Hand-over after the visit to the cell builders

They build small assembly and inspection cells for electronics makers and want a ceiling-mounted six-axis horizontal arm. The bench below must stay free, and parts arrive from all sides, some straight under the arm's own mounting. We would list it in our catalogue for machine builders, at 400 a year. It is a premium product: accuracy and uptime sell it, though price is still compared.

What it must do:
- Reach 450 mm to the wrist's upright axis, and work right in under its own base.
- Carry 2 kg, gripper included, with its centre up to 50 mm below the tool face, at up to 2.5 g.
- Travel at least 130 mm up and down, at 1 m/s or more. At full stretch, swing the wrist at 3 m/s or more.
- Tilt the tool 90° to either side.
- Return to a point within ±0.03 mm.

What it must fit:
- Ceiling plate: four M8 holes on 190 x 264 mm, tapped 20 mm deep, and two 6 mm dowels at (-78, -132) and (60, 132) mm from its middle.
- Ceiling to tool face: 800 mm at most, with the arm raised. Body: 280 x 320 mm at most in plan.
- Mass: 55 kg at most, as two fitters hang it from a lifting table.
- Tool face to ISO 9409-1-31.5-4-M5, with a 10 mm way through it for tool lines.
- Air (4 mm tube, 6 bar) and eight 24 V signal lines, ready on the outer arm.
- Our existing control cabinet, 200 V. The cabinet is not part of this job.

Dry indoor use, IP20. In a power cut the arm must not drop, and a broken drive part must not wreck it. Routine service is done with the arm hanging.

We machine, grind, weld, form sheet, paint and assemble. Our usual suppliers cover castings, forgings, extrusions, plastics, rubber, gears, bearings, motors and electronics.

---

**Folding under its own base**

The hardest line in the brief is working under the mounting. Two equal links of 225 mm give the 450 mm reach and can fold back to the shoulder axis, if link 2 passes wholly below link 1. That leaves 37 mm between the lid under link 1 and the hood on link 2, and this gap decides the layout.

The usual place for the up-and-down travel is a quill at the wrist. With 130 mm of travel it would stand well over 37 mm above link 2 and strike link 1. So the whole arm rides on a lift in the base. The price is moving mass: I estimate 23 kg, or 25 kg with payload.

The same gap rules out a motor on link 2 for the wrist's turn, since a 100 W motor is 80 mm long and 40 mm square. The shoulder, elbow and turn motors therefore sit on the lift's carriage. Two nested tubes, 25/21 and 20/17 mm, take the elbow and turn drives down the shoulder axis, and belts carry them along the links. A fixed 15/13 mm steel sleeve inside carries the cables. The outer tube serves the turn, because its belt lies higher in link 1. Shoulder motion also turns the other two motors, so the controller must correct for it.

**Height and the lift**

The guide blocks span 170.5 mm. With 150 mm of stroke and 4.5 mm of overrun that makes 325 mm, so the rails are 340 mm long. A motor in line with the ball screw would add over 100 mm to a height of 714.5 mm and break the 800 mm limit. It hangs beside the screw instead, and drives it by a belt from 30 to 48 teeth.

The 400 W motor gives 1.27 x 48/30 = 2.0 N m at the 20 mm lead screw, or 640 N before losses. Arm and payload weigh 245 N. At 1.2 m/s the screw turns at 3600 rpm and the motor at 5760, so I need a motor that runs to 6000 rpm. It gives its rated torque only up to about 3000, but lifting at full speed takes 245 x 1.2 = 294 W of its 400. Arm and payload back-drive the screw with 245 x 0.02/2π = 0.78 N m; a brake equal to the motor's rated torque holds 2.6 times that.

The brake sits behind the belt, so a broken belt lets the arm fall: 25 kg through 162 mm is 40 J. Two polyurethane buffers should take that in about 9 mm, with a peak of 2 x 40/0.009 = 9 kN. They save the arm, but not the hands under it or those of a fitter who slackens the belt. Those hands need a spring-closed brake on the ball screw itself, tripped by a sensor there when the belt no longer drives it. This need is missed, and the model below has no such brake. Its torque, the sensor's delay and the place for both have to be worked out before release: under 7 mm are free between the screw's pulley and the top plate, so it may cost height, of which 85 mm are left.

With the tool tilted outward, the payload's 50 N acts up to 673 mm in front of the rails, which is 34 N m. Over 93 mm between block centres that is about 180 N on each block. The arm's own weight adds a few hundred, still little for blocks rated 17.8 kN. I choose size 20 for stiffness.

**A box that does not rack**

Aluminium walls would save several kilograms, but the 55 kg limit leaves room for grey iron, which is stiffer. Front and rear walls are sand-cast, with 8 mm skins and ribs. A 15 mm aluminium top plate joins them, and its lips put the ceiling bolts outside the box, within reach from below. Walls and top alone would leave the butt joints to carry the arm's moment, so a 3 mm steel plate closes each side. I estimate 0.06 mm at the tool for 100 N with the lift down, still to be tested.

The column is long enough to fill the hole in the bottom plate at full drop: its top is then still 15 mm above that plate. The walls' lower corners are coned off so that the elbow's dome can swing past.

**Joints**

One arc minute of backlash at the shoulder is 0.13 mm at 450 mm, so ordinary planetary gears lose. All five rotary axes use strain wave units with crossed roller bearings.

- Shoulder: 400 W, 60:48 belt and 50:1 give 79 N m; the reducer is rated 39, peak 98. With about 1.4 kg m² at full stretch, 98 N m reaches 450°/s in roughly 0.11 s.
- Elbow: 0.64 x 50 = 32 N m, against 17 rated and 39 peak.
- Turn: 0.32 x 30 = 9.6 N m, against 4 and 9.
- Tilt: 0.16 x 50 = 8 N m, against 3.5 and 8.3. The payload, 130 mm from the axis, asks 2.6 N m at rest and 6.5 at 2.5 g.
- Roll: 0.095 x 50 = 4.8 N m, against 2.3 and 5.

So the reducers set the limits, and the controller must cap the torque. Elbow, turn and roll get stock gear sets in flat housings made to order, to fit the shallow links and tool case. That ties us to one gear maker.

At full speed the stretched arm holds 44 J. A tooth on the column meets a 14 mm pin in a polyurethane bush 0.8° past ±170°. At an estimated 11 kN the 9 x 21 mm tooth sees 11,000 x 9/283 = 350 MPa even with its root radii ignored, so it is 42CrMo4 at 30 HRC. Elbow, turn and roll have no hard stop, only limits in the controller. If a belt breaks there, the joint can coast on and tear its lines. That stays open: each needs a trailing stop, as it turns a full circle or more, and none is in the model yet.

**Making it 400 times a year**

Links, column and carriage are A356 sand castings with 1.2° draft and 2 mm of stock on machined faces. Die-casting tools would not pay. The wrist bracket and tilting body are small and intricate, so they are investment-cast. The tall side covers are vacuum-formed ABS; dome, hood and motor pods are moulded, as they need bosses or close fits. Sheet pieces are laser-cut, and the arm's pulleys and tubes turned. Motors, reducers, screw, rails, bearings, belts and connectors are bought.

**Lines to the wrist**

Three flat bands, 3 mm thick, roll in a loop between frame and carriage, with the air tube and an earth wire. Seven lines go on through the 13 mm sleeves: power and encoder for two wrist motors, user signals, air and earth. Each link has a coupler with slim plugs for the lines that go on, so a harness can be changed in sections; the earth wire has no plugs and runs from screw to screw. Threading them one at a time is slow, and I accept that. Air and ten signal cores end at a hump on link 2.

**Assembly and service**

Rails go on the frame first, then saddle, carriage and screw, then the shoulder with its tubes and motors, then the box. The arm is built on a bench and bolted to the column's foot; its belts are slipped on from below and tensioned by swinging idlers. Wrist and harness follow.

With the lift and the bottom plate let down, a side cover is lowered some 12 mm off its pins, so it needs no headroom. Windows in the side plates reach the belts and ball nut, and the link lids are unscrewed from below. Changing a tube bearing means taking the arm off.

**Check against the brief**

- Reach: met, 450 mm; dead behind, the ±170° shoulder leaves 450 x cos 10° = 443 mm. Working under the base: met, as the links fold to 225 - 225 = 0 and the screws on link 2's hump pass 6 mm under those of link 1's lid.
- Payload: at 2.5 g the shoulder needs 1.4 x 24.5/0.45 = 76 N m, under its 98 peak: met on paper. The other drives are not shown yet. The lift needs 25 x 2.5 x 9.81 = 613 N, over its 540 N rating but under its 800 N peak; the 187 N left must also spin up screw, pulleys and rotor, whose inertias are to be added. Tilt has 0.9 N m left at rest for its own body, and 1.8 at 2.5 g; the loads of that body, and of elbow, turn and roll, are to be summed. The bearings' moment ratings are to be confirmed with the supplier.
- Vertical travel: met, 150 mm. Lift speed 1.2 m/s and wrist speed 7.85 x 0.45 = 3.5 m/s: met by gearing, to be tested under load.
- Tilt: met, ±105°.
- Repeatability: to be tested.
- Uptime: open; the lives of reducers, belts, screw and twisting lines have to be worked out for the buyer's cycle.
- Height 714.5 mm, with 85 mm left for the screw's brake, body 250 x 288 mm: met.
- Mass: I estimate 44 to 48 kg, under 55 kg; weigh the first one.
- Ceiling holes: met, on 190 x 264 mm with both dowel holes where asked; the bolts reach 18 mm in. Tool face: met for screw holes, pin, 20 mm recess and 40 mm outside, with an 11.4 mm way through. Within 40 mm, M3 screws into the reducer would leave 0.7 mm of steel beside the tool's threads. So eight M2.5 on a 32 mm circle hold the flange, and leave 1.2 mm. At 1.5 kN each and a friction of 0.15 they carry 8 x 1500 x 0.15 x 0.016 = 29 N m, against the roll's peak of 5. A tool that centres on the outside can reach 4 mm up it with a collar of up to 50 mm; a wider one has only 1 mm, as it meets the reducer's screw heads.
- Air, signals and 200 V supply: met. A parameter file, still to be written, must come with each arm: it gives the cabinet the axis corrections, the travel limits, and torque limits at the reducers' rated and peak values. Whether the cabinet and the panel's sockets have lines to spare for the screw's sensor and brake is to be checked.
- IP20: to be tested with the probe.
- Power cut: lift, tilt and roll have brakes; the other axes are upright, so gravity does not move them. Holding: met with brakes of the motors' rated torque, 2.6 times the lift's load, and 8 N m against the payload's 2.6 on the tilt. How far the arm sinks before they close is to be measured. Broken belt: buffers to be drop-tested for the arm; stops to be designed for elbow, turn and roll; missed for hands under it, until the screw's brake is worked out and the arm's drop before it grips is measured.
- Service while hanging: met for covers and for the tension of all belts but the lift's. Missed for that one: until the screw has its brake, slackening it lets the arm fall. The harness is wired behind the carriage's motors, and runs with its sleeves through the belts' loops, so a new belt means drawing the lines and freeing the sleeves first; both to be tried on the first arm. Missed for the tube bearings; I see no cheap cure, so I ask the buyer whether changing them may count as a repair, with the arm taken off.
- Price: not costed. The special reducers and four moulds are the risks I see.

design.py (build123d, millimetres) builds the pieces and their assembly, and ends with product, the parts list, where each made piece names the folder of its shop programs. Its other words: bodies: what moves as one, the first standing still; joins: how the copies of a body hold; joints: a tree, each at 0 in the pose drawn; stops: copies that meet at the end of a range; couples: gears, screws, belts and cables; cables: drawn only; order: each copy with the way it comes from, and how far; show: about six seconds of the product at work; stands: false if it is held, hung or bolted down; mounted: what a wall, door or bench holds; yearly: how many are made in a year; spec: the ratings, loads, sizes and flows of such a product; turn: leaves its place by turning; drives: what moves each axis; tools: tool points with their payload; unit: two parts of one bought reducer or screw; tolerances: datums, sizes and fits that matter, by piece. Part 1 of 5:

FILE: design.py
"""Ceiling-hung six-axis horizontal arm: lift, shoulder, elbow and a hollow wrist; reach 450, payload 2 kg."""

import functools
import math
from collections import defaultdict, namedtuple
from contextlib import contextmanager

from build123d import *


# ---------------------------------------------------------------- skeleton
# Heights are counted from the shoulder level, with the lift raised. Each link has x along it.
LINK = 225
STROKE, OVERRUN = 150, (3, 1.5)  # the buffers stand so far beyond the stroke, below and above
FRONT_HEADING, LINK1_HEADING, LINK2_HEADING, WRIST_HEADING = 270, 220, 342, 365
SHOULDER_SWING, ELBOW_SWING, TURN_SWING, TILT_SWING, ROLL_SWING = 170, 180, 180, 105, 360
TILT_Z = -222.5
DRAFT = 1.2  # of castings, mouldings and formed covers
STOCK = 2  # on cast faces that are machined
LEAD_IN, SPOT_FACE = 0.5, 1
SLIP, WIDE_SLIP = 0.03, 0.1  # play of a pilot, and of one as wide as the column
TIGHT, IRON_TIGHT, PULLEY_TIGHT = 0.02, 0.015, 0.05  # grip on a dowel, on a dowel in cast iron, and on a tube
RING_TIGHT = {"6804": 0.025, "6905": 0.03}  # grip of an aluminium pulley on an outer ring; it is warmed to 80 C to take the bearing
SNUG, K5 = 0.02, 0.01  # play of a ring that slides or is bonded with retaining compound; grip of a journal under a turning ring

# ---------------------------------------------------------------- base, outside
BASE_X, BASE_Y, BASE_BOTTOM, BASE_TOP, FOOT_R = 108, 118, 6, 412, 28
TOP_T, LIP_X, LIP_Y, LIP_R = 15, 104, 144, 12
CEILING_BOLTS = [(x, y) for x in (-95, 95) for y in (-132, 132)]
CEILING_DOWELS = [(-78, -132), (60, 132)]  # they fit one way round only
LIP_HOLES = [(x, y) for x in (-78, -60, 60, 78) for y in (-132, 132) if (x, y) not in CEILING_DOWELS]  # M6, for the transport frame
COVER_X, COVER_Y, COVER_TOP, COVER_R, COVER_TOP_R, COVER_WALL = 125, 119, 409, 26, 5, 2.6
COVER_RIM = BASE_X + 0.3
SEAM_NOTCH, SEAM_NOTCH_Z = (6, 0.8), (131, 288)  # in the covers' rims, for a prying blade
FOOT_BLEND = [(132, 3), (160, 18)]  # radius and height of the cone that takes off the walls' lower corners
BOTTOM_X, BOTTOM_Y, BOTTOM_T, BOTTOM_R = 98, 89, 3, 12
COLUMN_R = 82

# ---------------------------------------------------------------- links, outside
L1_R, L1_TOP, L1_BOSS, L1_BOTTOM, L1_SKIRT = (84.5, 64.5), -11, -2.5, -52, -55
L1_RAMP = (134, 150)  # the step under link 1
LINK_EDGE, ROOT_R = 2, 2.5  # outer edges of the links, and roots of cast ribs
ELBOW_SEAT, ELBOW_CONE = -62.5, [(55, -52), (51.5, -54), (49.5, -58), (48, -62.5)]
DOME_TAIL, DOME_RIM, DOME_WALL = 102, -7.5, 2.2
# Sections of the dome: height at the elbow, rise toward the shoulder in degrees, and each end's centre and radius
DOME_ROWS = [(-7.5, 0, 190, 66.5, 225, 63.5), (-1, 0.6, 196, 56, 225, 57.5), (6.5, 1.8, 201, 46, 225, 49.5), (12.5, 3.2, 202, 37, 225, 40),
             (16, 3.8, 200, 26, 224, 27), (17.5, 4, 200, 12, 220, 12.5)]
L2_R, L2_TOP, L2_BOTTOM, L2_SKIRT = (53, 55.5), -101, -128.5, -133.5
L2_RAMP, L2_HEEL = (132, 146), (3, 42)  # the heel's upper edge is rounded: radius, and how far along the link
L2_HUB_TOP, L2_HUB_R = -80.5, (41.5, 45)
TURN_CONE = [(53, -128.5), (49.5, -131), (45, -139), (42.5, -146), (40.7, -146.5), (40.5, -151)]
HUMP_X, HUMP_Y, HUMP_TOP, HUMP_R, HUMP_T, HUMP_NOTCH = (45, 116), 53, -67.5, 19, 4, (18, 2)  # the notch clears the hub
HOOD_TOP, HOOD_WALL, HOOD_EDGE = -93.5, 2.2, 4
LID_T = 1.5

# ---------------------------------------------------------------- wrist, outside; x lies along the tilt axis
TURN_FACE = -156.5
BRACKET_Y, BRACKET_NOSE, BRACKET_X, BRACKET_RING, BRACKET_BOTTOM = 30.5, 28, (-57.5, -47.5), -169, -253
# Sections of the pods: place along the pod, half width, low edge, high edge, and the bevel's width and height
TILT_POD_ROWS = [(0, 30.5, -253, -169, 6, 8), (18, 29.9, -252.3, -175.5, 8, 10), (38, 29, -251, -179, 10, 13),
                 (70, 27.5, -248.4, -180.8, 11, 15.5), (104, 25.5, -245.3, -182, 11, 17)]
ROLL_POD_BASE = -263.5
ROLL_POD_ROWS = [(0, 30, 98, 22, 7, 7), (22, 29.6, 97.6, 23.2, 7.4, 7.4), (42, 29.3, 97.3, 25.4, 8.7, 8.7), (62, 28.9, 96.9, 28.6, 11, 11),
                 (82, 28.6, 96.6, 30.8, 13, 13), (108, 28, 96, 32.4, 14.2, 14.2)]
POD_WALL = 2
ARM_X, ARM_R, ARM_Y, GUSSET = (-23.5, -13), 23, 23, (14, -224)
PLATE_TOP, CASE_TOP, CASE_LIP, CASE_BOTTOM = -261, -266.5, -271, -292.5
CASE_R, CASE_END_R, CASE_END = 32.5, 29.5, 63
CASE_BOSS, CASE_BOSS_END, CASE_NOTCH = 4.5, (-286, -283, -280), (42, 30)  # a boss blends into the wall; a notch lets the lid be pried off
TOOL_D, TOOL_FACE = 40, -302.5

# ---------------------------------------------------------------- bought units
Motor = namedtuple("Motor", "square length pilot pilot_h pcd screw holes shaft shaft_l plugs watts torque brake grams")
MOTORS = {
    "Lift": Motor(60, 140, 50, 3, 70, 4, 4, 14, 30, (30, 128), 400, 1.27, True, 1900),
    "Shoulder": Motor(60, 100, 50, 3, 70, 4, 4, 14, 30, (45, 88), 400, 1.27, False, 1300),
    "Elbow": Motor(60, 80, 50, 3, 70, 4, 4, 14, 30, (32, 68), 200, 0.64, False, 900),
    "Turn": Motor(40, 80, 30, 2.5, 46, 4, 2, 8, 25, (42, 70), 100, 0.32, False, 500),
    "Tilt": Motor(40, 96, 30, 2.5, 46, 4, 2, 8, 25, (20, 33), 50, 0.16, True, 550),
    "Roll": Motor(40, 88, 30, 2.5, 46, 4, 2, 8, 20, (7.5, 54), 30, 0.095, True, 480),
}
MOTOR_FLANGE, ENCODER_L, PLUG = 6, 22, (10, 16, 12)
GAP = 0.05  # between the parts of a unit
KEYS = {14: (5, 9), 12: (4, 7.5)}  # shaft: key width, and its top from the axis
FLAT = 0.5
# Hollow strain wave units: flange, body under the seat, output above it, hollow input shaft. The shoulder's is a stock unit.
# The others are built to order by the gear maker, as robot makers have them: the stock gear set of that size, in a flat housing
# with the link's own bolt circles. Stock housings are too long and too wide for these joints. The turn unit's input is bored for the harness.
Unit = namedtuple("Unit", "od flange pcd count screw body depth out_d out_from out_z out_pcd out_count out_screw "
                          "pilot bore in_d in_z in_pcd in_screw size ratio grams")
UNITS = {
    "Shoulder": Unit(115, 9, 102, 12, 4, 90, 27.5, 76, 2, 21, 57, 12, 4, 0, 29, 42, 33.5, 35.5, 3, 25, 50, 2100),
    "Elbow": Unit(90, 13.5, 83, 12, 3, 70, 16.5, 70, 8, 19.5, 52, 8, 4, 0, 21, 32, 21.5, 26.5, 2.5, 20, 50, 900),
    "Turn": Unit(70, 7, 63.5, 8, 3, 54, 13, 56, 7.5, 21.5, 44, 6, 4, 24, 17, 29, 17, 23, 3, 14, 30, 500),
    "Roll": Unit(63, 5.5, 56.5, 12, 3, 49, 13, 45, 1, 3.5, 32, 8, 2.5, 24, 14, 27, 15.5, 20.5, 3, 11, 50, 300),
}
# An output's pin is pressed halfway into the piece that it drives, and slides into the output: no press bears on the roller bearing.
DOWEL_IN, DOWEL_HOLE = 6, 6.5
OUT_START = {"Shoulder": 0, "Elbow": 0, "Turn": 30, "Roll": 22.5}  # angle of the output's first screw
PILOT_DEPTH, SLEEVE_FLANGE = 3.5, (23.9, 1.5)  # the pilot centres the sleeve
# The spigot clamps the sleeve by a narrow bead, which gives way, so that the driven piece seats on metal
SLEEVE_BEAD = (10.6, 10.9, 0.3)  # inner and outer radius, and height
TILT_UNIT = (60, 12, 58, 21.5, 46, 24)  # square flange and its thickness, ring and its height, output and its height
TILT_UNIT_SCREWS, TILT_OUT_PCD, TILT_SPIGOT, TILT_RATIO = [(y, TILT_Z + z) for y in (-24, 24) for z in (-24, 24)], 32, 20, 50
TILT_PILOT, TILT_HUB, TILT_SET_SCREW = 2.5, (8, 7.2), (3, 4, 4.8)  # behind the unit: its input's hub; the hub's screw and its place
BEARINGS = {"6804": (20, 32, 7), "6901": (12, 24, 6), "6905": (25, 42, 9), "7002": (15, 32, 18)}
SEATS = {name: (outer + (-RING_TIGHT[name] if name in RING_TIGHT else SNUG), width) for name, (_, outer, width) in BEARINGS.items()}
PULLEY_BEARINGS = {"Shoulder": "6905", "Elbow": "6804", "Outer tube": "6804"}
SLIP_SEATS = {name: (outer + SNUG, width) for name, (_, outer, width) in BEARINGS.items()}  # the bearing comes out with its tube
BELT_PITCH, BELT_LAND, BELT_BACK, BELT_TOOTH = 3, 0.38, 0.8, [(0.95, 0), (0.5, 1.05)]
GROOVE_D, GROOVE_DEPTH, TEETH, SHOULDER_TEETH, ROLL_TEETH = 2, 1.25, 48, 60, 36
LIFT_TEETH = 30
FACE, RIM_T, RIM_OUT, BOSS_T, HUB_L, HUB_WALL = 10, 1.5, 1.5, 1, 9, 5.5  # toothed face, flange, and what lies beside them
ZERO_PIN = 3  # each rotary axis has a pair of reamed holes that a pin or a gauge lines up, to set its encoder by

# ---------------------------------------------------------------- lift
WALL_T, RIB_Y, WALL_R, FLANGE_T, SHELF_TOP, SHELF_Y = 8, 102, 32, 16, 20, {"rear": 33, "front": 66}
CROSS_RIBS = (110, 200, 280)
WALL_TOP = BASE_TOP - TOP_T
TOP_SCREWS, TOP_DOWELS = [(x, 110) for x in (-90, -30, 30, 90)], [(-60, 110), (60, 110)]
BOTTOM_SCREWS = [(x, 78) for x in (-72, -52, 52, 72)]
COVER_TAB, COVER_FOOT_SCREWS, LEDGE, LEDGE_TOP = (84, 85), [(92, -77), (92, 77)], (115.5, 96), 407.5
# A cover is screwed fast at its foot. At its top two eyes slide on pins that hang from the ledge: they grip 10, and have 3 to the ledge
# as the cover has to the ceiling. That takes the 2 by which forming misses the length, and the 1 that ABS grows in 30 K
COVER_PINS, COVER_PIN, EYE_HALF, EYE_T, EYE_PLAY = [(111.5, -85), (111.5, 85)], (4, 24), (5.5, 8), 10, 3
# Two steel side plates close the box: each is screwed to the top plate's ledge and to lugs of both walls. With the lift down, the box
# gives 0.06 at the tool for 100 N
SIDE_T, SIDE_Y, SIDE_LOW, SIDE_TOP_Y, SIDE_TOP_Z, MOTOR_NOTCH = 3, 100, 35, (-62, 0, 62), 402, (-29, 210, 368)
# The covers' top walls are cut away, to pass the ledge, the side plate and its upper screws: depth, middle and half width
COVER_GAPS = [(LEDGE[0] + 1, 0, 104), (LEDGE[0] + SIDE_T + 1, 0, 78), *[(COVER_X - 3, y, 7) for y in SIDE_TOP_Y]]
WALL_LUG, WALL_LUG_Y, WALL_LUG_Z, WALL_LUG_STEP = (86, 9), 93, {"rear": (45, 170, 295), "front": (45, 185)}, (103, 109)
SIDE_WINDOWS = [[(-72, 62), (-72, 172), (52, 62)], [(72, 78), (72, 178), (-44, 178)], [(-2, 206), (72, 206), (72, 284), (-2, 284)]]
RAIL_X, RAIL_Y, RAIL_Z, RAIL_HOLES = (-76, 44), 102, (45, 385), range(65, 366, 60)
RAIL_W, RAIL_H, GUIDE_H, BLOCK, BLOCK_HOLES, BLOCK_Z = 20, 17.5, 30, (44, 77.5, 50.5), (32, 36), (248, 341)
SCREW_AT, SCREW_D, SCREW_LEAD, SCREW_Z, NUT = (90, 51), 20, 20, (17, 332), (39, 47, 62, 10, 46, 50)
HEAD_Z, HEAD_HALF, HEAD_BORE, HEAD_SCREWS, CAP_T, CAP_SCREWS = (310, 349.3), 22, 27, [(x, z) for x in (79, 101)
    for z in (319, 341)], 4, 15.5
# A matched pair is up to 0.5 under its width (ISO 492). The narrowest still stands proud of the head, so that the cap clamps it;
# the cap's screws are tightened crosswise to 0.6 N m, with thread lock
CAP_Z = SCREW_Z[1] + BEARINGS["7002"][2]
LIFT_SPAN, LIFT_FLANGE, LIFT_BELT_Z, LIFT_POST, LIFT_PLATE_T = 119.7, 356, 381, 35, 6
LIFT_MOTOR_AT = (SCREW_AT[0], SCREW_AT[1] - LIFT_SPAN)
# From the lift motor: the block that carries its heat to the top plate, and the plate's screws, two in the block and one in a post
LIFT_BLOCK, LIFT_BLOCK_SUNK, LIFT_BLOCK_SCREWS = (-46, -20, -29, 29), 9, [(-28, -22), (-28, 22)]
LIFT_BLOCK_STEP = (8, 1.5)  # width and depth: room for the tips of the motor's screws
LIFT_PLATE_SCREWS = [(-38, 14), (-38, -14), (0, 39)]
# Polyurethane buffers: two soft ones take the 40 J of a free fall in 9 mm with 9 kN, and two the 27 J of a run-on at the top in 3.5 mm
BUFFER_D, BUFFER_STUD, LOWER_BUFFER, UPPER_BUFFER = 25, (6, 10), 20, 12
LOWER_BUFFERS, UPPER_BUFFERS = [(-86, 56), (65, 72)], [(-88.5, 63), (53.5, 63)]
# Ribs carry the shelf beside the lower buffers, with 135 MPa at 9 kN; the outer two run up to the side plates' second screws. They pass
# under the carriage's way: their two sides, and their backs in y and z
SHELF_RIBS = [((-108, -100), [(34, 19), (42, 25), (72, 28, 25), (85, 54), (103, 160)]), ((-90, -61), [(70, 19), (100, 24, 12), (100, 38)]),
              ((30, 59), [(80, 19), (100, 24, 12), (100, 38)]), ((100, 108), [(60, 19), (86, 26, 10), (86, 56), (103, 160)])]
PANEL, PANEL_T, PANEL_Y, PANEL_SCREWS = (-52, 26, 284, 378), 4, 116.4, [(x, z) for x in (-47, 21) for z in (289, 373)]
POWER_SOCKET, ENCODER_SOCKET, USER_SOCKET, AIR_INLET, RELEASE = (-2, 350), (-2, 314), (-30, 314), (-30, 340), (-30, 358)
SERVICE_HOLES = [(x, z) for x in (-35, 15) for z in (55, 262)]  # M6; they hold the frame on the mill
SOCKETS = {"large": (31, 12.3, 25.4, 3), "small": (24, 9.25, 16, 2.5)}  # flange, screws from its middle, shell, screw
Clip = namedtuple("Clip", "d band width ear end screw")
ARM_CLIP, LIFT_CLIP = Clip(12, 1.2, 10, 14, 19, 4), (33, 14)
# The lift's lines are flat bands that roll in a loop between two guides, one on the frame and one on the saddle
LOOP_X, LOOP_Z, LOOP_R, BAND, GUIDE_Z = -16, 229, 32.5, (23, 3), {"base": 227, "carriage": 301}
GUIDE_T, GUIDE_EAR, GUIDE_BLADE, GUIDE_TIE, GUIDE_SCREWS = 2, (5, 35), (92, 19, 28), -9, (19, 29)
EARTH_STUD, LUG_T, LUG_L, TIE_W, TIE_T = (-10, 246), 0.8, 14, 3.6, 1

# ---------------------------------------------------------------- carriage
FLOOR_Z, FLOOR_WEB = (193, 207), 10
CARRIAGE_PLAN = [(-104, -48), (-48, -98), (48, -98), (66, -42), (112, -14), (112, 84), (56, 84, 5), (56, 71, 3), (-104, 71)]
SADDLE_X, SADDLE_Y, SADDLE_WINDOW = (-98, 66), (54, RAIL_Y - GUIDE_H), (-52, -22, 316, 338)
SADDLE_TOP, SADDLE_HEAD = WALL_TOP - UPPER_BUFFER - OVERRUN[1], (-70, 26, 389)
SADDLE_RELIEF = (62.5, 364)  # its corner stands 3 off the screw's pulley and belt
SADDLE_SCREWS, SADDLE_DOWELS = [(x, 63) for x in (-66, -30, 10, 44)], [(-48, 63), (27, 63)]
# A collar stiffens the floor round the reducer; two cheeks rise from it and are screwed to the saddle's face
COLLAR_R, COLLAR_TOP, CHEEK_X, CHEEK_Y, CHEEK_TOP = (47, 58), 228, (13, 39), 44, 259
CHEEK_SCREWS = [(x, z) for x in (-24, 24) for z in (240, 252)]
PLATE_T, SLOT_TRAVEL = 4, {3: 1.2, 5: 2.5}
BIG_POSTS, SMALL_POSTS = [(x, y) for x in (-14, 14) for y in (-38, 38)], [(-14, -31), (-14, 31), (32, 0)]
# Carriage motors: direction from the shoulder, teeth of the belt, its height, the flange above it, and the posts
Stage = namedtuple("Stage", "heading belt_teeth belt_z rise posts")
STAGES = {"Shoulder": Stage(180, 106, 238, 23, BIG_POSTS), "Turn": Stage(0, 96, 259.5, 18, SMALL_POSTS),
          "Elbow": Stage(270, 96, 272, 23, BIG_POSTS)}
BOARD, BOARD_AT, BOARD_T, BOARD_POST = (96, 48), (-22, 365), 1.6, 6
BOARD_HOLES = [(x, y) for x in (-44, 44) for y in (-20, 20)]
CELL_AT, CELL_HOLES, CELL_HOLE = (-10, -12), [(-23.24, 6), (23.24, -6)], 2.64  # holder for an AA cell
TERMINALS, TERMINALS_AT, SADDLE_CLIP, SADDLE_STUD = (62, 20, 18), (18, 328), (32, 306), (-30, 282)
# The shoulder's stop: a dog on the column meets a pin 0.8 degrees beyond the range. The pin tilts about its head in a polyurethane
# bush, which takes the 44 J of the stretched arm at full speed in 8 mm, with 11 kN. The pin then leans 10 degrees, and the carriage
# lets it lean 16. The tooth, of 42CrMo4 at 30 HRC, is bent with 350 MPa, under half its yield
STOP_AT, STOP_PIN, STOP_PIN_HEAD, STOP_BUSH, STOP_BOSS, STOP_ROOF, STOP_HOLE = (0, -72), (14, 55), (22, 4), (40, 40), 25.5, 6, 17
DOG_R, DOG_SPREAD, DOG_FOOT, DOG_TOOTH, DOG_ROOT = (56, 80), 29, 8.5, (9, 17.5, 59), 2
DOG_PCD, DOG_SCREWS, DOG_DOWELS, DOG_SUNK = 128, 22, 11, 5.2
SHOULDER_ZERO = (76, 225)  # radius, and direction on the carriage

# ---------------------------------------------------------------- shoulder
COLUMN_Z, COLUMN_WEB, COLUMN_ROOM, COLUMN_SPIGOT, COLUMN_PCD, COLUMN_SEAT = (7.5, 174), (160, 174), 76, 158, 144, 68
FOOT_Z, FOOT_SPIGOT, FOOT_PCD = (-4.5, 10), 160, 116
COLUMN_RELIEF = 0.3  # over the foot's rim: the column bears on its end only, where the screws are
# Dowels clock dog, column, foot and link 1 to each other, and bear the stop's 800 N m
STOP_DOWEL, COLUMN_DOWEL, COLUMN_DOWEL_IN = 8, [(71, 0)], 11
OUTER_TUBE, INNER_TUBE, SLEEVE = (25, 21), (20, 17), (15, 13)
BUSH, BUSH_SLIT, BRIDGE_T = (11.8, 6, 1), 0.3, 3  # bore, shank and rim of the slit bush in each end of a sleeve
UPPER_BELT_Z, LOWER_BELT_Z, LINK2_BELT_Z, ROLL_BELT_Z = -21, -33.5, -111.5, -272.5
TUBE_HEADING = LINK1_HEADING - 45  # of the set screws
STEADY_Z, STEADY_T, STEADY_SCREWS = -39.5, 3, [(0, -38), (0, 38)]
L2_STEADY_Z, L2_STEADY_TURN = -117.5, 30
SLEEVE_TOP, SLEEVE_T, SLEEVE_SCREWS = 293, 2, [(-8, 308), (8, 308)]

# ---------------------------------------------------------------- links, inside
CAST_WALL = 4.5
L1_CEILING, L1_FLOOR, L1_OPEN, L1_PASS = -15, -47.5, (118, 126), 54
L2_CEILING, L2_FLOOR, L2_OPEN, HUB_BORE = -105, -124, (116, 122), 28.5
DOME_SCREWS, DOME_BOSS = [(110, -50), (110, 50), (281, 0)], (7, -20)
ELBOW_POSTS, ELBOW_POST, ELBOW_PAD = [(LINK, -41), (LINK, 41)], 45, -47
# An idler swings on its arm, 6 either way from where it is drawn. The arm's screw comes from below, outside the link, and the
# idler is pressed in through the lid's opening; so the belts are tensioned last, with dome and hood on.
IDLER_X, IDLER_R, IDLER_ARM, IDLER_PAD, IDLER_SEAT = 148, 15, 34, 7, 3.5
IDLER_FOOT, IDLER_HEAD, IDLER_SUNK = 4, (15, 3), 5
Idler = namedtuple("Idler", "z side press swing hangs screw")
IDLERS = {"lower": Idler(LOWER_BELT_Z, -1, 17.3, 35, False, 8), "upper": Idler(UPPER_BELT_Z + 1, 1, 30, 50, True, 40),
          "forearm": Idler(LINK2_BELT_Z, 1, 17.3, 35, True, 25)}
# The harness parts in each link. Every line has a slim plug of its own, and a coupler holds them in two rows. The lines are threaded one
# by one, earth first and air last. Beside the other lines, the last plug needs 12.3 of the 13 in the steel sleeves, whose bushes go in
# afterwards, and 12.4 of the 14 in turn sleeve and conduit
LINE_PLUG, PLUG_PITCH, COUPLER_EAR = (8, 28), 8.5, (8, 2)
Holder = namedtuple("Holder", "columns row screw")  # row: the lower one's height; screw: the place of one of two
HOLDERS = {"link 1": Holder(3, 8.5, (18, 0)), "link 2": Holder(2, 13.5, (0, 13.5))}
L1_COUPLER, L1_STUD, L1_BOSSES, L1_CLIP = (72, -42), (76, -63), -23, (150, -45, -25)
L2_COUPLER, L2_COUPLER_TURN, L2_STUD, L2_CLIP = (80, -15), -25, (80, 24), (34, 0, -118.5)
ELBOW_ZERO_Z, TURN_ZERO = (-59.5, -86), (35, 135)  # the elbow's holes lie one above the other at 90 degrees
TURN_SEAT = TURN_FACE + UNITS["Turn"].out_z
TURN_SLEEVE_TOP, WRIST_SLEEVES = -102, {"turn": (16, 14), "roll": (13, 11.4)}
BOX_X, BOX_Y, BOX_WALL, BOX_FOOT, BOX_SCREWS = (49.5, 112.5), 49.5, 8.5, -100, [(x, y) for x in (67, 99) for y in (-45, 45)]
HUMP_SOCKET, HUMP_AIR, BOX_WINDOW = (81, -86), (83, -85), (49, 64, -13, 5)
GUARD_T, GUARD_Z = 4, -118  # the wall that keeps the forearm belt off the harness
CONDUIT_AT, CONDUIT_D, CONDUIT_END, CONDUIT_COLLAR = (-26, -82.5), (17, 14), 188, (19, 2)
GLAND_BORE, GLAND_T, GLAND_SCREWS = 16, 3, [(y, z) for y in (-45.5, 45.5) for z in (-77, -88)]
GLAND_NUT = (20, 4, 6, 13)  # across flats, ring, hexagon, length
DECK_SCREWS, DECK_HOLE = [(LINK + 33, -33), (LINK + 33, 33)], 34
STAY_T, STAY_Y, STAY_SCREWS = 1.5, -55.5, [(197, -113), (197, -121)]
# Like the one in the roll case, the plug's hole ends outside the reducer, which is greased for life
GREASE_PLUG, GREASE_BOSS = (-51, -134), 6

# ---------------------------------------------------------------- wrist, inside
ROLL_SPAN, ROLL_PLATE_SCREWS = 61.5, [(x, y) for x in (-26, 24) for y in (-14, 14)]
POD_LUG, TILT_POD_SCREWS, ROLL_POD_Z, ROLL_POD_X = (8.5, -192, -183), (-62, -187), -258.5, 41
TILT_CABLE_WAY, BRACKET_STUD, TILT_STUD = (-14, -185, 13), (12, -179), (-18, -246)
CASE_SCREWS, CASE_FLOOR, CASE_HATCH, PLATE_HOLES = [(-3, 28.5), (18, 27.5), (86, 22.5)], -284, 40, (15, 42)
CASE_LID, CASE_LID_EDGE, CASE_LID_SCREWS = (20, -291, 3), 0.9, [(39, -21), (39, 21), (87.5, 0)]
TILT_STAY_SCREWS, ROLL_STAY_SCREWS, WRIST_STAY_T = [(-37.5, -175), (-31, -171.5)], [(-11, -237), (-10, -244)], 2.5
# The roll motor's lines cross the tilt axis and are tied just beyond it, midway between the stay and the far side, so that they
# need the same length at every tilt. The other tie lies beyond the reach of the roll case, which ends its swing on the bracket.
ROLL_TIE, ROLL_TAB, TILT_TIE_X, TILT_FINGER = (14.5, -234), (4.5, 4.5), -36, (-187.5, -182.5)
TILT_ZERO_Z, ROLL_ZERO_X = -255, 37.5
TOOL_PCD, TOOL_RECESS, TOOL_BORE = 31.5, (20, 4.5), 12  # ISO 9409-1-31.5-4-M5

# ================================================================ sketches and features
UP, DOWN, RIGHT, LEFT, BACK, FORE = (0, 0, 1), (0, 0, -1), (1, 0, 0), (-1, 0, 0), (0, 1, 0), (0, -1, 0)
STANDING, HANGING = (Align.CENTER, Align.CENTER, Align.MIN), (Align.CENTER, Align.CENTER, Align.MAX)
CUT, COMMON = Mode.SUBTRACT, Mode.INTERSECT
SIDE_VIEW = Plane((0, 0, 0), x_dir=(1, 0, 0), z_dir=(0, -1, 0))  # sketches in x and z, depth toward -y
END_VIEW = Plane.YZ  # sketches in y and z, depth along x
SLOPE = math.tan(math.radians(DRAFT))


def polar(radius, angle, centre=(0, 0)):
    return centre[0] + radius * math.cos(math.radians(angle)), centre[1] + radius * math.sin(math.radians(angle))


def bolt_circle(diameter, count, start=0, centre=(0, 0)):
    return [polar(diameter / 2, start + 360 * k / count, centre) for k in range(count)]


def both_sides(points):
    return [(x, side * y) for x, y in points for side in ((1, -1) if y else (1,))]


def at_z(points, z):
    return [(x, y, z) for x, y in points]


def at_y(points, y):
    return [(x, y, z) for x, z in points]


def at_x(points, x):
    return [(x, y, z) for y, z in points]


def discs(points, radius):
    with BuildSketch() as sketch:
        with Locations(*points):
            Circle(radius)
    return sketch.sketch


def disc(radius, centre=(0, 0)):
    return discs([centre], radius)


def oblong(x0, x1, y0, y1, radius=0):
    with BuildSketch() as sketch:
        with Locations(((x0 + x1) / 2, (y0 + y1) / 2)):
            RectangleRounded(abs(x1 - x0), abs(y1 - y0), radius) if radius else Rectangle(abs(x1 - x0), abs(y1 - y0))
    return sketch.sketch


def outline(corners, radius=0):
    """A polygon; a corner's third number is its own radius."""
    area = sum(a[0] * b[1] - a[1] * b[0] for a, b in zip(corners, [*corners[1:], corners[0]]))
    corners = list(corners if area > 0 else corners[::-1])
    with BuildSketch() as sketch:
        Polygon(*[c[:2] for c in corners], align=None)
        for x, y, *own in corners:
            if r := (own[0] if own else radius):
                fillet(sketch.vertices().sort_by_distance((x, y, 0))[0], r)
    return sketch.sketch


def egg(r0, r1, x1, x0=0):
    """Two circles on the x axis and their common tangents."""
    lean = math.degrees(math.acos((r0 - r1) / (x1 - x0)))
    with BuildSketch() as sketch:
        with BuildLine():
            ThreePointArc(polar(r0, lean, (x0, 0)), (x0 - r0, 0), polar(r0, -lean, (x0, 0)))
            Line(polar(r0, -lean, (x0, 0)), polar(r1, -lean, (x1, 0)))
            ThreePointArc(polar(r1, -lean, (x1, 0)), (x1 + r1, 0), polar(r1, lean, (x1, 0)))
            Line(polar(r1, lean, (x1, 0)), polar(r0, lean, (x0, 0)))
        make_face()
    return sketch.sketch


def slab(sketch, z0, z1, mode=Mode.ADD, taper=0, view=Plane.XY):
    """Extrudes a sketch from z0 to z1; with a taper it narrows on the way."""
    for faces in ([[f] for f in sketch.faces()] if taper else [sketch.faces()]):
        faces = [view.offset(z0) * f for f in faces]
        way = view.z_dir * math.copysign(1, z1 - z0)
        extrude([f if f.normal_at().dot(way) > 0 else -f for f in faces], amount=abs(z1 - z0), dir=way, taper=taper, mode=mode)


def turned(profile, centre=(0, 0), mode=Mode.ADD):
    """Revolves a profile of (radius, height) about an upright axis."""
    revolve(Pos(*centre) * SIDE_VIEW.location * outline(profile), Axis((*centre, 0), UP), mode=mode)


def broken(profile, size=0.3):
    """A turned profile with its outer corners chamfered; a corner's third number is its own chamfer."""
    turn = math.copysign(1, sum(a[0] * b[1] - a[1] * b[0] for a, b in zip(profile, [*profile[1:], profile[0]])))
    points = []
    for before, here, after in zip([profile[-1], *profile], profile, [*profile[1:], profile[0]]):
        p, c = Vector(here[:2]), here[2] if len(here) > 2 else size
        back, on = (Vector(before[:2]) - p).normalized(), (Vector(after[:2]) - p).normalized()
        sharp = here[0] > 0 and c and turn * on.cross(back).Z > 0.9
        points += [(round(q.X, 4), round(q.Y, 4)) for q in ((p + back * c, p + on * c) if sharp else (p,))]
    return points


def facing(points, out):
    return [Plane(p, z_dir=out).location for p in points]


def drill(points, out, diameter, depth):
    """Holes into a face that looks toward out."""
    with Locations(*facing(points, out)):
        Cylinder(diameter / 2, depth, align=HANGING, mode=CUT)


def seat(points, out, diameter, depth):
    """Bores with a lead-in."""
    drill(points, out, diameter, depth)
    with Locations(*facing(points, out)):
        Cone(diameter / 2, diameter / 2 + LEAD_IN, LEAD_IN, align=HANGING, mode=CUT)


PITCH = {2.5: 0.45, 3: 0.5, 4: 0.7, 5: 0.8, 6: 1, 8: 0.75}  # M8 is the fine thread of the panel fittings
CLEARANCE = {2.5: 2.9, 3: 3.4, 4: 4.5, 5: 5.5, 6: 6.6, 8: 9}
COUNTERBORE = {2.5: 5, 3: 6, 4: 8, 5: 10, 6: 11}
SUNK_HEAD = (6.72, 1.86)  # ISO 10642 M3


def tap(points, out, size, depth, blind=True):
    drill(points, out, size, depth)
    if blind:
        drill(points, out, round(size - PITCH[size], 1), depth + 3 * PITCH[size])


def clear(points, out, size, depth, sunk=0):
    drill(points, out, CLEARANCE[size], depth)
    if sunk:
        drill(points, out, COUNTERBORE[size], sunk)


def room(sketch, mouth, floor, corner=3):
    """A cast pocket, drafted and with a rounded floor."""
    with BuildPart() as pocket:
        slab(sketch, mouth, floor, taper=DRAFT)
        fillet(pocket.faces().sort_by(Axis.Z)[0 if floor < mouth else -1].edges(), corner)
    return pocket.part


def part_of_egg(radii, inset, x0, x1, corner):
    with BuildSketch() as sketch:
        add(egg(radii[0] - inset, radii[1] - inset, LINK))
        add(oblong(x0, x1, -LINK, LINK), mode=COMMON)
        fillet([v for v in sketch.vertices() if min(abs(v.X - x0), abs(v.X - x1)) < 1e-6], corner)
    return sketch.sketch


def rim_points(radii, inset, along, around):
    """Screws along both sides of a link and round its first end."""
    return both_sides([(x, radii[0] + (radii[1] - radii[0]) * x / LINK - inset) for x in along] + [polar(radii[0] - inset, around)])


def slots(points, size, angle):
    with BuildSketch() as sketch:
        with Locations(*points):
            SlotCenterToCenter(2 * SLOT_TRAVEL[size], CLEARANCE[size], rotation=angle)
    return sketch.sketch


def moved_by(points, shift, angle=0):
    return [tuple(Vector(shift) + Vector(p).rotate(Axis.Z, angle))[:2] for p in points]


def pitch_r(teeth):
    return teeth * BELT_PITCH / (2 * math.pi)


def tip_r(teeth):
    return round(pitch_r(teeth) - BELT_LAND, 2)


def cut_teeth(teeth, z0, z1):
    """Round-bottomed grooves for a 3 mm belt, the first on the x axis."""
    with BuildSketch() as grooves:
        with PolarLocations(tip_r(teeth) - GROOVE_DEPTH + 1.5 * GROOVE_D, teeth):
            SlotCenterToCenter(2 * GROOVE_D, GROOVE_D)
    slab(grooves.sketch, z0, z1, CUT)


# ================================================================ skins
@functools.cache
def cover_skin(inset=0):
    """The right cover as a solid, or the room in it."""
    with BuildPart() as skin:
        root = COVER_TAB[0] - 6
        low, high, half = BASE_BOTTOM + 0.1 + inset - (COVER_TAB[0] - root) * SLOPE, COVER_TOP - inset, COVER_Y - inset + (BASE_X
            - root) * SLOPE
        corner = FOOT_R + 2 - inset
        slab(outline([(-half, low, corner), (half, low, corner), (half, high + 30), (-half, high + 30)]), root, COVER_X - inset,
             taper=DRAFT, view=END_VIEW)
        fillet([e for e in skin.faces().sort_by(Axis.X)[-1].edges() if e.center().Z < high], COVER_R - inset)
        split(bisect_by=Plane((LEDGE[0], 0, high), z_dir=(SLOPE, 0, 1)), keep=Keep.BOTTOM)
        fillet([e for e in skin.faces().sort_by(Axis.Z)[-1].edges() if e.center().X > root + 1], COVER_TOP_R - inset)
    return skin.part


def link_skin(radii, top, bottom, skirt, ramp):
    """A drafted link that steps up beyond its lid, where its lower edge is rounded."""
    with BuildPart() as skin:
        slab(egg(*radii, LINK), top, skirt, taper=DRAFT)
        slab(outline([(ramp[0], skirt), (ramp[0], skirt - 10), (2 * LINK, skirt - 10), (2 * LINK, bottom), (ramp[1], bottom)]), -LINK, LINK,
             CUT, view=SIDE_VIEW)
        fillet([e for e in skin.edges() if abs(e.center().Z - bottom) < 1e-3 and e.center().X > ramp[1] + 1], LINK_EDGE)
    return skin.part


def cone(profile):
    return [(0, profile[0][1] + 1), (profile[0][0], profile[0][1] + 1), *profile, (0, profile[-1][1])]


@functools.cache
def dome_skin(inset=0):
    """The elbow dome as a solid, or the room in it."""
    with BuildPart() as skin:
        last = len(DOME_ROWS) - 1
        loft([Pos(LINK, 0, z - inset * (0.55 + 0.45 * k / last if k else 1.2)) * Rot(0, rise, 0) * Pos(-LINK, 0) * egg(r0 - inset * 0.7,
            r1 - inset * 0.7, x1, x0)
              for k, (z, rise, x0, r0, x1, r1) in enumerate(DOME_ROWS)])
    return skin.part


def pod_section(half, low, high, across, along, radius):
    """Six rounded corners: a flat side at low, and two bevels at high."""
    crease = high - math.copysign(along, high - low)
    return outline([(-half, low), (half, low), (half, crease), (half - across, high), (across - half, high), (-half, crease)], radius)


def pod_skin(rows, view, radius, inset):
    with BuildPart() as skin:
        sections = []
        for k, (place, half, low, high, across, along) in enumerate(rows):
            inward = math.copysign(inset, high - low)
            sections.append(view.offset(place - inset * (k == len(rows) - 1)) * pod_section(half - inset, low + inward, high - inward,
                across - 0.6 * inset, along - 0.6 * inset, radius - inset))
        loft(sections)
        fillet(skin.faces().sort_by(Axis(view.origin, view.z_dir))[-1].edges(), radius - 1 - inset)
    return skin.part


@functools.cache
def tilt_pod_skin(inset=0):
    return pod_skin(TILT_POD_ROWS, Plane((BRACKET_X[0], 0, 0), x_dir=(0, -1, 0), z_dir=LEFT), 7, inset)


@functools.cache
def roll_pod_skin(inset=0):
    return pod_skin(ROLL_POD_ROWS, Plane((0, 0, ROLL_POD_BASE), x_dir=(0, -1, 0), z_dir=UP), 10.5, inset)


@functools.cache
def hood_skin(inset=0):
    """The cover of link 2 as a solid, or the room in it. Its square end lies under the gland plate."""
    with BuildPart() as skin:
        slab(egg(*[r - 0.4 - inset for r in L2_R], LINK), L2_TOP - inset, HOOD_TOP - inset, taper=3)
        fillet(skin.faces().sort_by(Axis.Z)[-1].edges(), HOOD_EDGE - inset)
        split(bisect_by=Plane((BOX_X[1] + 0.3 + inset, 0, L2_TOP), z_dir=(1, 0, -SLOPE)))
        if inset:
            fillet(skin.faces().sort_by(Axis.X)[0].edges().sort_by(Axis.Z)[1:], inset / 2)
    return skin.part


def bracket_side():
    back, front = BRACKET_X
    return outline([(BRACKET_NOSE + 5, TURN_FACE), (-34, TURN_FACE, 20), (back, BRACKET_RING), (back, BRACKET_BOTTOM),
                    (front, BRACKET_BOTTOM),
                    (front, -184, 8), (-12, BRACKET_RING, 20), (BRACKET_NOSE + 5, BRACKET_RING)])


def plate_plan():
    """The top of the J6 case: round at the tool, square under the pod."""
    half, end = ROLL_POD_ROWS[0][1:3]
    lean = math.degrees(math.acos((CASE_R - half) / ROLL_SPAN))
    side = polar(CASE_R, lean)
    with BuildSketch() as plan:
        with BuildLine():
            ThreePointArc(side, (-CASE_R, 0), (side[0], -side[1]))
            FilletPolyline((side[0], -side[1]), (ROLL_SPAN, -half), (end, -half), (end, half), (ROLL_SPAN, half), side, radius=10.5)
        make_face()
    return plan.sketch


# ================================================================ base
NUT_SCREWS = [polar(NUT[5] / 2, a, SCREW_AT) for a in (60, 120, 240, 300)]
CAP_HOLES = bolt_circle(2 * CAP_SCREWS * math.sqrt(2), 4, 45)
BLOCK_SCREWS = [(x + i * BLOCK_HOLES[0] / 2, z + k * BLOCK_HOLES[1] / 2) for x in RAIL_X for z in BLOCK_Z for i in (-1, 1) for k in (-1, 1)]
FOOT_SCREWS = [(side * COVER_FOOT_SCREWS[1][0], COVER_FOOT_SCREWS[1][1]) for side in (-1, 1)]
TAB_SEAT = BASE_BOTTOM + COVER_WALL + 0.4  # with room for the covers' draft
PANEL_WINDOW = oblong(PANEL[0] + 9, PANEL[1] - 9, PANEL[2] + 9, PANEL[3] - 9, 8)


def guide_screws(body):
    """Where a loop guide is screwed to the frame or the saddle."""
    side = 1 if body == "base" else -1
    return [(LOOP_X + side * (LOOP_R + GUIDE_T - reach), GUIDE_Z[body]) for reach in GUIDE_SCREWS]


def rail_seat(x):
    """The right rail lies against a shoulder."""
    return oblong(x - 23, x + (RAIL_W / 2 if x > 0 else 24), RAIL_Z[0] - 8.5, WALL_TOP + 10, 8.2)


def wall_pads():
    """Faces of the lift frame that are milled at the level of the rails."""
    return [*[oblong(x - 14, x + 15, SHELF_TOP + 14, RAIL_Z[1] + 3, 4) for x in RAIL_X],
            oblong(SCREW_AT[0] - 20, BASE_X - 1, HEAD_Z[0] - 2, HEAD_Z[1] + 2, 4),
            oblong(EARTH_STUD[0] - 8, LOOP_X + LOOP_R, GUIDE_Z["base"] - 7, EARTH_STUD[1] + 7, 4)]


def lug_screws(which):
    return [(WALL_LUG_Y, z) for z in WALL_LUG_Z[which]]


def shelf_rib(sides, back):
    (toe, low), (_, top), inner = back[0], back[-1], BASE_Y - WALL_T
    with BuildPart() as rib:
        slab(oblong(*sides, low - 3, top + 3), -inner - 1, -toe, taper=DRAFT, view=SIDE_VIEW)
        slab(outline([(toe, low - 1), *back, (inner + 1, top + 0.5), (inner + 1, low - 1.5)]), *sides, COMMON, view=END_VIEW)
    return rib.part


@functools.cache
def wall_casting(which):
    """A wall of the base as cast: skin, curved foot, shelf and ribs."""
    inner, low, top, shelf = BASE_Y - WALL_T, BASE_BOTTOM - 2.8, WALL_TOP + STOCK, SHELF_Y[which]
    with BuildPart() as envelope:
        for reach in (BASE_Y + 5, shelf - 5):
            slab(oblong(-COVER_RIM, COVER_RIM, low, top), -inner, -reach, taper=DRAFT, view=SIDE_VIEW)
    with BuildPart() as wall:
        slab(outline([(shelf, low), (BASE_Y, low, WALL_R), (BASE_Y, top), (inner, top), (inner, SHELF_TOP + 0.4, 14),
                      (shelf, SHELF_TOP + 0.4 - (inner - shelf) * SLOPE)]), -BASE_X - 1, BASE_X + 1, view=END_VIEW)
        ribs = [oblong(side * (BASE_X - WALL_T), side * (BASE_X + 5), SHELF_TOP + 6, top + 5)
                for side in (-1, 1)] + [oblong(-BASE_X - 5, BASE_X + 5, WALL_TOP - FLANGE_T, top + 5)]
        for rib in ribs:
            slab(rib, -inner - 1, -RIB_Y, taper=DRAFT, view=SIDE_VIEW)
        for z in CROSS_RIBS:
            slab(oblong(-BASE_X, BASE_X, z - 3.5, z + 3.5), -inner - 1, -inner + 5, taper=5, view=SIDE_VIEW)
        for pad in wall_pads() if which == "rear" else []:
            slab(pad, -inner - 1, -RAIL_Y + STOCK + 0.5, taper=DRAFT, view=SIDE_VIEW)
        add(envelope.part, mode=COMMON)
        fillet([e for f in wall.faces().filter_by(Axis.Y) if abs(f.center().Y - inner) < 1e-3 for e in f.edges() if e.center().Z > SHELF_TOP
                + 16], ROOT_R)
        for side in (-1, 1):
            for z in WALL_LUG_Z[which]:
                slab(oblong(side * (BASE_X - WALL_T), side * (LEDGE[0] + STOCK), z - WALL_LUG[1], z + WALL_LUG[1], 2), -inner, -WALL_LUG[0],
                     taper=DRAFT, view=SIDE_VIEW)
        for sides, back in SHELF_RIBS if which == "rear" else []:
            add(shelf_rib(sides, back))
        slab(disc(COLUMN_R + 3), 0, SHELF_TOP + 3, CUT)
        turned([*FOOT_BLEND, (FOOT_BLEND[1][0], FOOT_BLEND[0][1])], mode=CUT)
    return wall.part


def cover_reliefs():
    """Steps under a wall's shelf for the covers' tabs: plan and height."""
    return [(oblong(side * x, side * 130, 0, COVER_TAB[1] + 5.5, 5), z) for side in (-1, 1)
            for x, z in ((COVER_TAB[0] - 1, TAB_SEAT), (COVER_X - COVER_R, BASE_BOTTOM + 2 * COVER_WALL))]


def machine_wall(which):
    slab(oblong(-BASE_X - 5, BASE_X + 5, 0, BASE_Y + 5), WALL_TOP, WALL_TOP + 5, CUT)
    slab(oblong(-BASE_X - 5, BASE_X + 5, 0, BASE_Y + 5), 0, BASE_BOTTOM, CUT)
    for plan, z in cover_reliefs():
        slab(plan, 0, z, CUT)
    tap(at_z(TOP_SCREWS, WALL_TOP), UP, 6, 13)
    seat(at_z(TOP_DOWELS, WALL_TOP), UP, 6 - IRON_TIGHT, 10)
    tap(at_z(BOTTOM_SCREWS, BASE_BOTTOM), DOWN, 3, 8)
    tap(at_z(FOOT_SCREWS, TAB_SEAT), DOWN, 3, 6)
    for side in (-1, 1):  # the lugs' faces, and room for the covers
        slab(oblong(side * LEDGE[0], side * COVER_X, 0, BASE_Y) + oblong(side * WALL_LUG_STEP[1], side * COVER_X, WALL_LUG_STEP[0], BASE_Y),
             0, WALL_TOP, CUT)
        tap(at_x(lug_screws(which), side * LEDGE[0]), (side, 0, 0), 5, 10.5)


def make_front_wall():
    with BuildPart() as wall:
        add(wall_casting("front"))
        machine_wall("front")
    return wall.part


def make_lift_frame():
    with BuildPart() as frame:
        add(wall_casting("rear"))
        machine_wall("rear")
        for plan in [*map(rail_seat, RAIL_X), *wall_pads()[2:]]:
            slab(plan, -RAIL_Y, -RAIL_Y + 3, CUT, view=SIDE_VIEW)
        tap(at_y([(x, z) for x in RAIL_X for z in RAIL_HOLES], RAIL_Y), FORE, 5, 9)
        tap(at_y([EARTH_STUD, *guide_screws("base")], RAIL_Y), FORE, 4, 9)
        clear(at_y(HEAD_SCREWS, BASE_Y), BACK, 6, 17, sunk=7)
        slab(oblong(PANEL[0] - 1, PANEL[1] + 1, PANEL[2] - 1, PANEL[3] + 1, 6), -BASE_Y, -PANEL_Y, CUT, view=SIDE_VIEW)
        slab(PANEL_WINDOW, -BASE_Y, -RAIL_Y, CUT, view=SIDE_VIEW)
        tap(at_y(PANEL_SCREWS, PANEL_Y), BACK, 4, 8, blind=False)
        tap(at_y(SERVICE_HOLES, BASE_Y), BACK, 6, WALL_T, blind=False)
        drill(at_z([SCREW_AT], 0), DOWN, SEATS["6901"][0], SHELF_TOP + 2)
    return frame.part


LEDGE_SCREWS = [(y, SIDE_TOP_Z) for y in SIDE_TOP_Y]
LIFT_CLIP_SCREW = (LIFT_CLIP[0] - ARM_CLIP.ear, LIFT_CLIP[1])


def make_top_plate():
    half = [(LIP_X, LIP_Y, LIP_R), (LIP_X, BASE_Y + 4, 5), (BASE_X, BASE_Y), (BASE_X, LEDGE[1] + 4, 5), (LEDGE[0], LEDGE[1] - 4, 5)]
    corners = half + [(x, -y, *r) for x, y, *r in half[::-1]]
    with BuildPart() as plate:
        slab(outline(corners + [(-x, -y, *r) for x, y, *r in corners]), WALL_TOP, BASE_TOP)
        for turn in (0, 180):
            slab(Rot(0, 0, turn) * oblong(BASE_X, COVER_X, -BASE_Y, BASE_Y), LEDGE_TOP, BASE_TOP, CUT)
            seat(at_z(moved_by(COVER_PINS, (0, 0), turn), WALL_TOP), DOWN, COVER_PIN[0] - TIGHT, TOP_T)
            clear(at_z(moved_by(TOP_SCREWS, (0, 0), turn), BASE_TOP), UP, 6, TOP_T, sunk=6.5)
            seat(at_z(moved_by(TOP_DOWELS, (0, 0), turn), WALL_TOP), DOWN, 6 + TIGHT, TOP_T)
        clear(at_z(CEILING_BOLTS, BASE_TOP), UP, 8, TOP_T)
        seat(at_z(CEILING_DOWELS, BASE_TOP), UP, 6 + TIGHT, TOP_T)
        tap(at_z(LIP_HOLES, WALL_TOP), DOWN, 6, TOP_T, blind=False)
        for side in (-1, 1):
            tap(at_x(LEDGE_SCREWS, side * LEDGE[0]), (side, 0, 0), 5, 11)
        tap(at_z(moved_by([*LIFT_BLOCK_SCREWS, LIFT_PLATE_SCREWS[2]], LIFT_MOTOR_AT), WALL_TOP), DOWN, 5, 10)
        tap(at_z(UPPER_BUFFERS, WALL_TOP), DOWN, BUFFER_STUD[0], TOP_T, blind=False)
        tap(at_z([LIFT_CLIP_SCREW], WALL_TOP), DOWN, ARM_CLIP.screw, 8)
    return plate.part


SIDE_SCREWS = LEDGE_SCREWS + lug_screws("rear") + [(-y, z) for y, z in lug_screws("front")]

def make_side_plate():
    """The lift motor stands in its notch; belts and ball nut are reached through its windows."""
    (edge, low, high), reach, top = MOTOR_NOTCH, SIDE_TOP_Y[-1] + 10, LEDGE_TOP - 0.5
    with BuildPart() as plate:
        slab(outline([(-SIDE_Y, SIDE_LOW), (SIDE_Y, SIDE_LOW), (SIDE_Y, WALL_LUG_Z["rear"][-1] + 15), (reach, high - 10, 20), (reach, top),
                      (-reach, top), (-reach, high), (edge, high, 10), (edge, low, 10), (-SIDE_Y, low)], 4)
             - [outline(corners, 8) for corners in SIDE_WINDOWS], 0, SIDE_T)
        clear(at_z(SIDE_SCREWS, SIDE_T), UP, 5, SIDE_T)
    return plate.part


BOTTOM_HOLES = both_sides(BOTTOM_SCREWS + FOOT_SCREWS)


def make_bottom_plate():
    with BuildPart() as plate:
        slab(oblong(-BOTTOM_X, BOTTOM_X, -BOTTOM_Y, BOTTOM_Y, BOTTOM_R) - disc(COLUMN_R + 1.5), BASE_BOTTOM - BOTTOM_T, BASE_BOTTOM)
        with Locations(*facing(at_z(BOTTOM_HOLES, BASE_BOTTOM - BOTTOM_T), DOWN)):
            CounterSinkHole(CLEARANCE[3] / 2, SUNK_HEAD[0] / 2, BOTTOM_T, 90)
    return plate.part


def cover_trim():
    """What is cut off the formed tray: all but the tab."""
    return oblong(-COVER_Y - 5, COVER_Y + 5, 0, BASE_TOP + 5) - oblong(-COVER_TAB[1], COVER_TAB[1], -5, SHELF_TOP)


def make_side_cover():
    with BuildPart() as cover:
        add(cover_skin())
        add(cover_skin(COVER_WALL), mode=CUT)
        split(bisect_by=Plane.YZ.offset(COVER_TAB[0]))
        slab(cover_trim(), 0, COVER_RIM, CUT, view=END_VIEW)
        for z in SEAM_NOTCH_Z:
            slab(oblong(BASE_X, COVER_RIM + SEAM_NOTCH[1], z - SEAM_NOTCH[0] / 2, z + SEAM_NOTCH[0] / 2), -COVER_Y - 1, COVER_Y + 1, CUT,
                 view=SIDE_VIEW)
        for depth, y, half in COVER_GAPS:
            slab(oblong(0, depth, y - half, y + half), WALL_TOP, BASE_TOP, CUT)
        clear(at_z(COVER_FOOT_SCREWS, BASE_BOTTOM), DOWN, 3, 5)
    return cover.part


EYE_Z = WALL_TOP - EYE_PLAY - EYE_T


def make_cover_eye():
    """Its foot is bonded inside a cover, in a jig; its pin's axis is the origin."""
    (nose, half), foot = EYE_HALF, COVER_X - COVER_WALL - COVER_PINS[0][0]
    with BuildPart() as eye:
        slab(outline([(-nose, -nose, 5), (foot, -half), (foot, half), (-nose, nose, 5)]), 0, EYE_T)
        with Locations((0, 0, EYE_T)):
            CounterSinkHole(CLEARANCE[COVER_PIN[0]] / 2, CLEARANCE[COVER_PIN[0]] / 2 + 1, EYE_T, 90)
    return eye.part


def make_screw_head():
    """Carries the ball screw's fixed bearing; the screw's axis is the origin."""
    back, (_, outer, _) = RAIL_Y - SCREW_AT[1], BEARINGS["7002"]
    with BuildPart() as block:
        slab(outline([(-HEAD_HALF, -HEAD_HALF, 5), (HEAD_HALF, -HEAD_HALF, 5), (HEAD_HALF, back), (-HEAD_HALF, back)]), *HEAD_Z)
        seat([(0, 0, HEAD_Z[1])], UP, outer, HEAD_Z[1] - SCREW_Z[1])
        drill([(0, 0, HEAD_Z[1])], UP, HEAD_BORE, HEAD_Z[1] - HEAD_Z[0])
        tap(at_z(CAP_HOLES, HEAD_Z[1]), UP, 4, 9)
        tap(at_y([(x - SCREW_AT[0], z) for x, z in HEAD_SCREWS], back), BACK, 6, 13)
    return block.part


def make_bearing_cap():
    with BuildPart() as cap:
        slab(oblong(-HEAD_HALF, HEAD_HALF, -HEAD_HALF, HEAD_HALF, 5) - disc(14), 0, CAP_T)
        clear(at_z(CAP_HOLES, CAP_T), UP, 4, CAP_T)
    return cap.part


def motor_screws(motor):
    return bolt_circle(motor.pcd, motor.holes, 45)


def motor_plate(plan, motor, posts, size, angle=0, thickness=PLATE_T):
    """A plate that slides on its slots to tension the belt; the motor's axis is the origin."""
    with BuildPart() as plate:
        slab(plan - disc(motor.pilot / 2 + 0.1) - slots(posts, size, angle), 0, thickness)
        tap(at_z(motor_screws(motor), thickness), UP, motor.screw, thickness, blind=False)
    return plate.part


def make_lift_motor_plate():
    return motor_plate(outline([(-46, -30), (30, -30), (30, 30), (7, 50), (-7, 50), (-46, 28)], 4), MOTORS["Lift"],
                       LIFT_PLATE_SCREWS, 5, 90, LIFT_PLATE_T)


def make_lift_motor_block():
    """With the aluminium plate under it, it leads the motor's heat into the top plate at about 1 W/K."""
    with BuildPart() as block:
        slab(oblong(*LIFT_BLOCK, 3), 0, LIFT_POST)
        slab(oblong(LIFT_BLOCK[1] - LIFT_BLOCK_STEP[0], *LIFT_BLOCK[1:]), 0, LIFT_BLOCK_STEP[1], Mode.SUBTRACT)
        clear(at_z(LIFT_BLOCK_SCREWS, 0), DOWN, 5, LIFT_POST, sunk=LIFT_BLOCK_SUNK)
        tap(at_z(LIFT_PLATE_SCREWS[:2], 0), DOWN, 5, 11)
    return block.part


def make_motor_plate():
    return motor_plate(oblong(-31, 31, -45, 45, 5), MOTORS["Elbow"], BIG_POSTS, 5)


def make_turn_motor_plate():
    return motor_plate(outline([(-23, -37), (-5, -37), (39, -10), (39, 10), (21, 25), (-5, 37), (-23, 37)], 4), MOTORS["Turn"],
                       SMALL_POSTS, 5)


def make_roll_motor_plate():
    return motor_plate(oblong(-32, 29.5, -22, 22, 5), MOTORS["Roll"], ROLL_PLATE_SCREWS, 3)


def socket_screws(size, centre):
    return bolt_circle(2 * SOCKETS[size][1] * math.sqrt(2), 4, 45, centre)


PANEL_SOCKETS = [("large", POWER_SOCKET), ("large", ENCODER_SOCKET), ("small", USER_SOCKET)]


def make_connector_panel():
    with BuildPart() as panel:
        slab(oblong(*PANEL, 5), 0, PANEL_T)
        clear(at_z(PANEL_SCREWS, PANEL_T), UP, 4, PANEL_T)
        for size, centre in PANEL_SOCKETS:
            drill(at_z([centre], PANEL_T), UP, SOCKETS[size][2] + 0.5, PANEL_T)
            tap(at_z(socket_screws(size, centre), PANEL_T), UP, SOCKETS[size][3], PANEL_T, blind=False)
        tap(at_z([AIR_INLET, RELEASE], PANEL_T), UP, 8, PANEL_T, blind=False)
    return panel.part


# ================================================================ carriage
def belt_span(belt_teeth, teeth_a, teeth_b):
    """The distance of two pulleys that a belt of so many teeth spans."""
    straight, step = (belt_teeth - (teeth_a + teeth_b) / 2) * BELT_PITCH, pitch_r(teeth_a) - pitch_r(teeth_b)
    return round((straight + math.sqrt(straight**2 - 8 * step**2)) / 4, 2)


STAGE_TEETH = {"Shoulder": SHOULDER_TEETH, "Turn": TEETH, "Elbow": TEETH}
STAGE_AT = {name: polar(belt_span(s.belt_teeth, STAGE_TEETH[name], TEETH), s.heading) for name, s in STAGES.items()}
STAGE_POSTS = {name: moved_by(s.posts, STAGE_AT[name], s.heading) for name, s in STAGES.items()}
POST_TOP = {name: s.belt_z + s.rise - PLATE_T for name, s in STAGES.items()}


def flange_screws(name, centre=(0, 0)):
    return bolt_circle(UNITS[name].pcd, UNITS[name].count, 180 / UNITS[name].count, centre)


def output_screws(name):
    return bolt_circle(UNITS[name].out_pcd, UNITS[name].out_count, OUT_START[name])


def output_dowel(name):
    return [polar(UNITS[name].out_pcd / 2, 180 if name == "Roll" else OUT_START[name] - 180 / UNITS[name].out_count)]


def input_screws(name):
    return bolt_circle(UNITS[name].in_pcd, 6)


STOP_TOP = FLOOR_Z[0] + STOP_BUSH[1] + STOP_ROOF
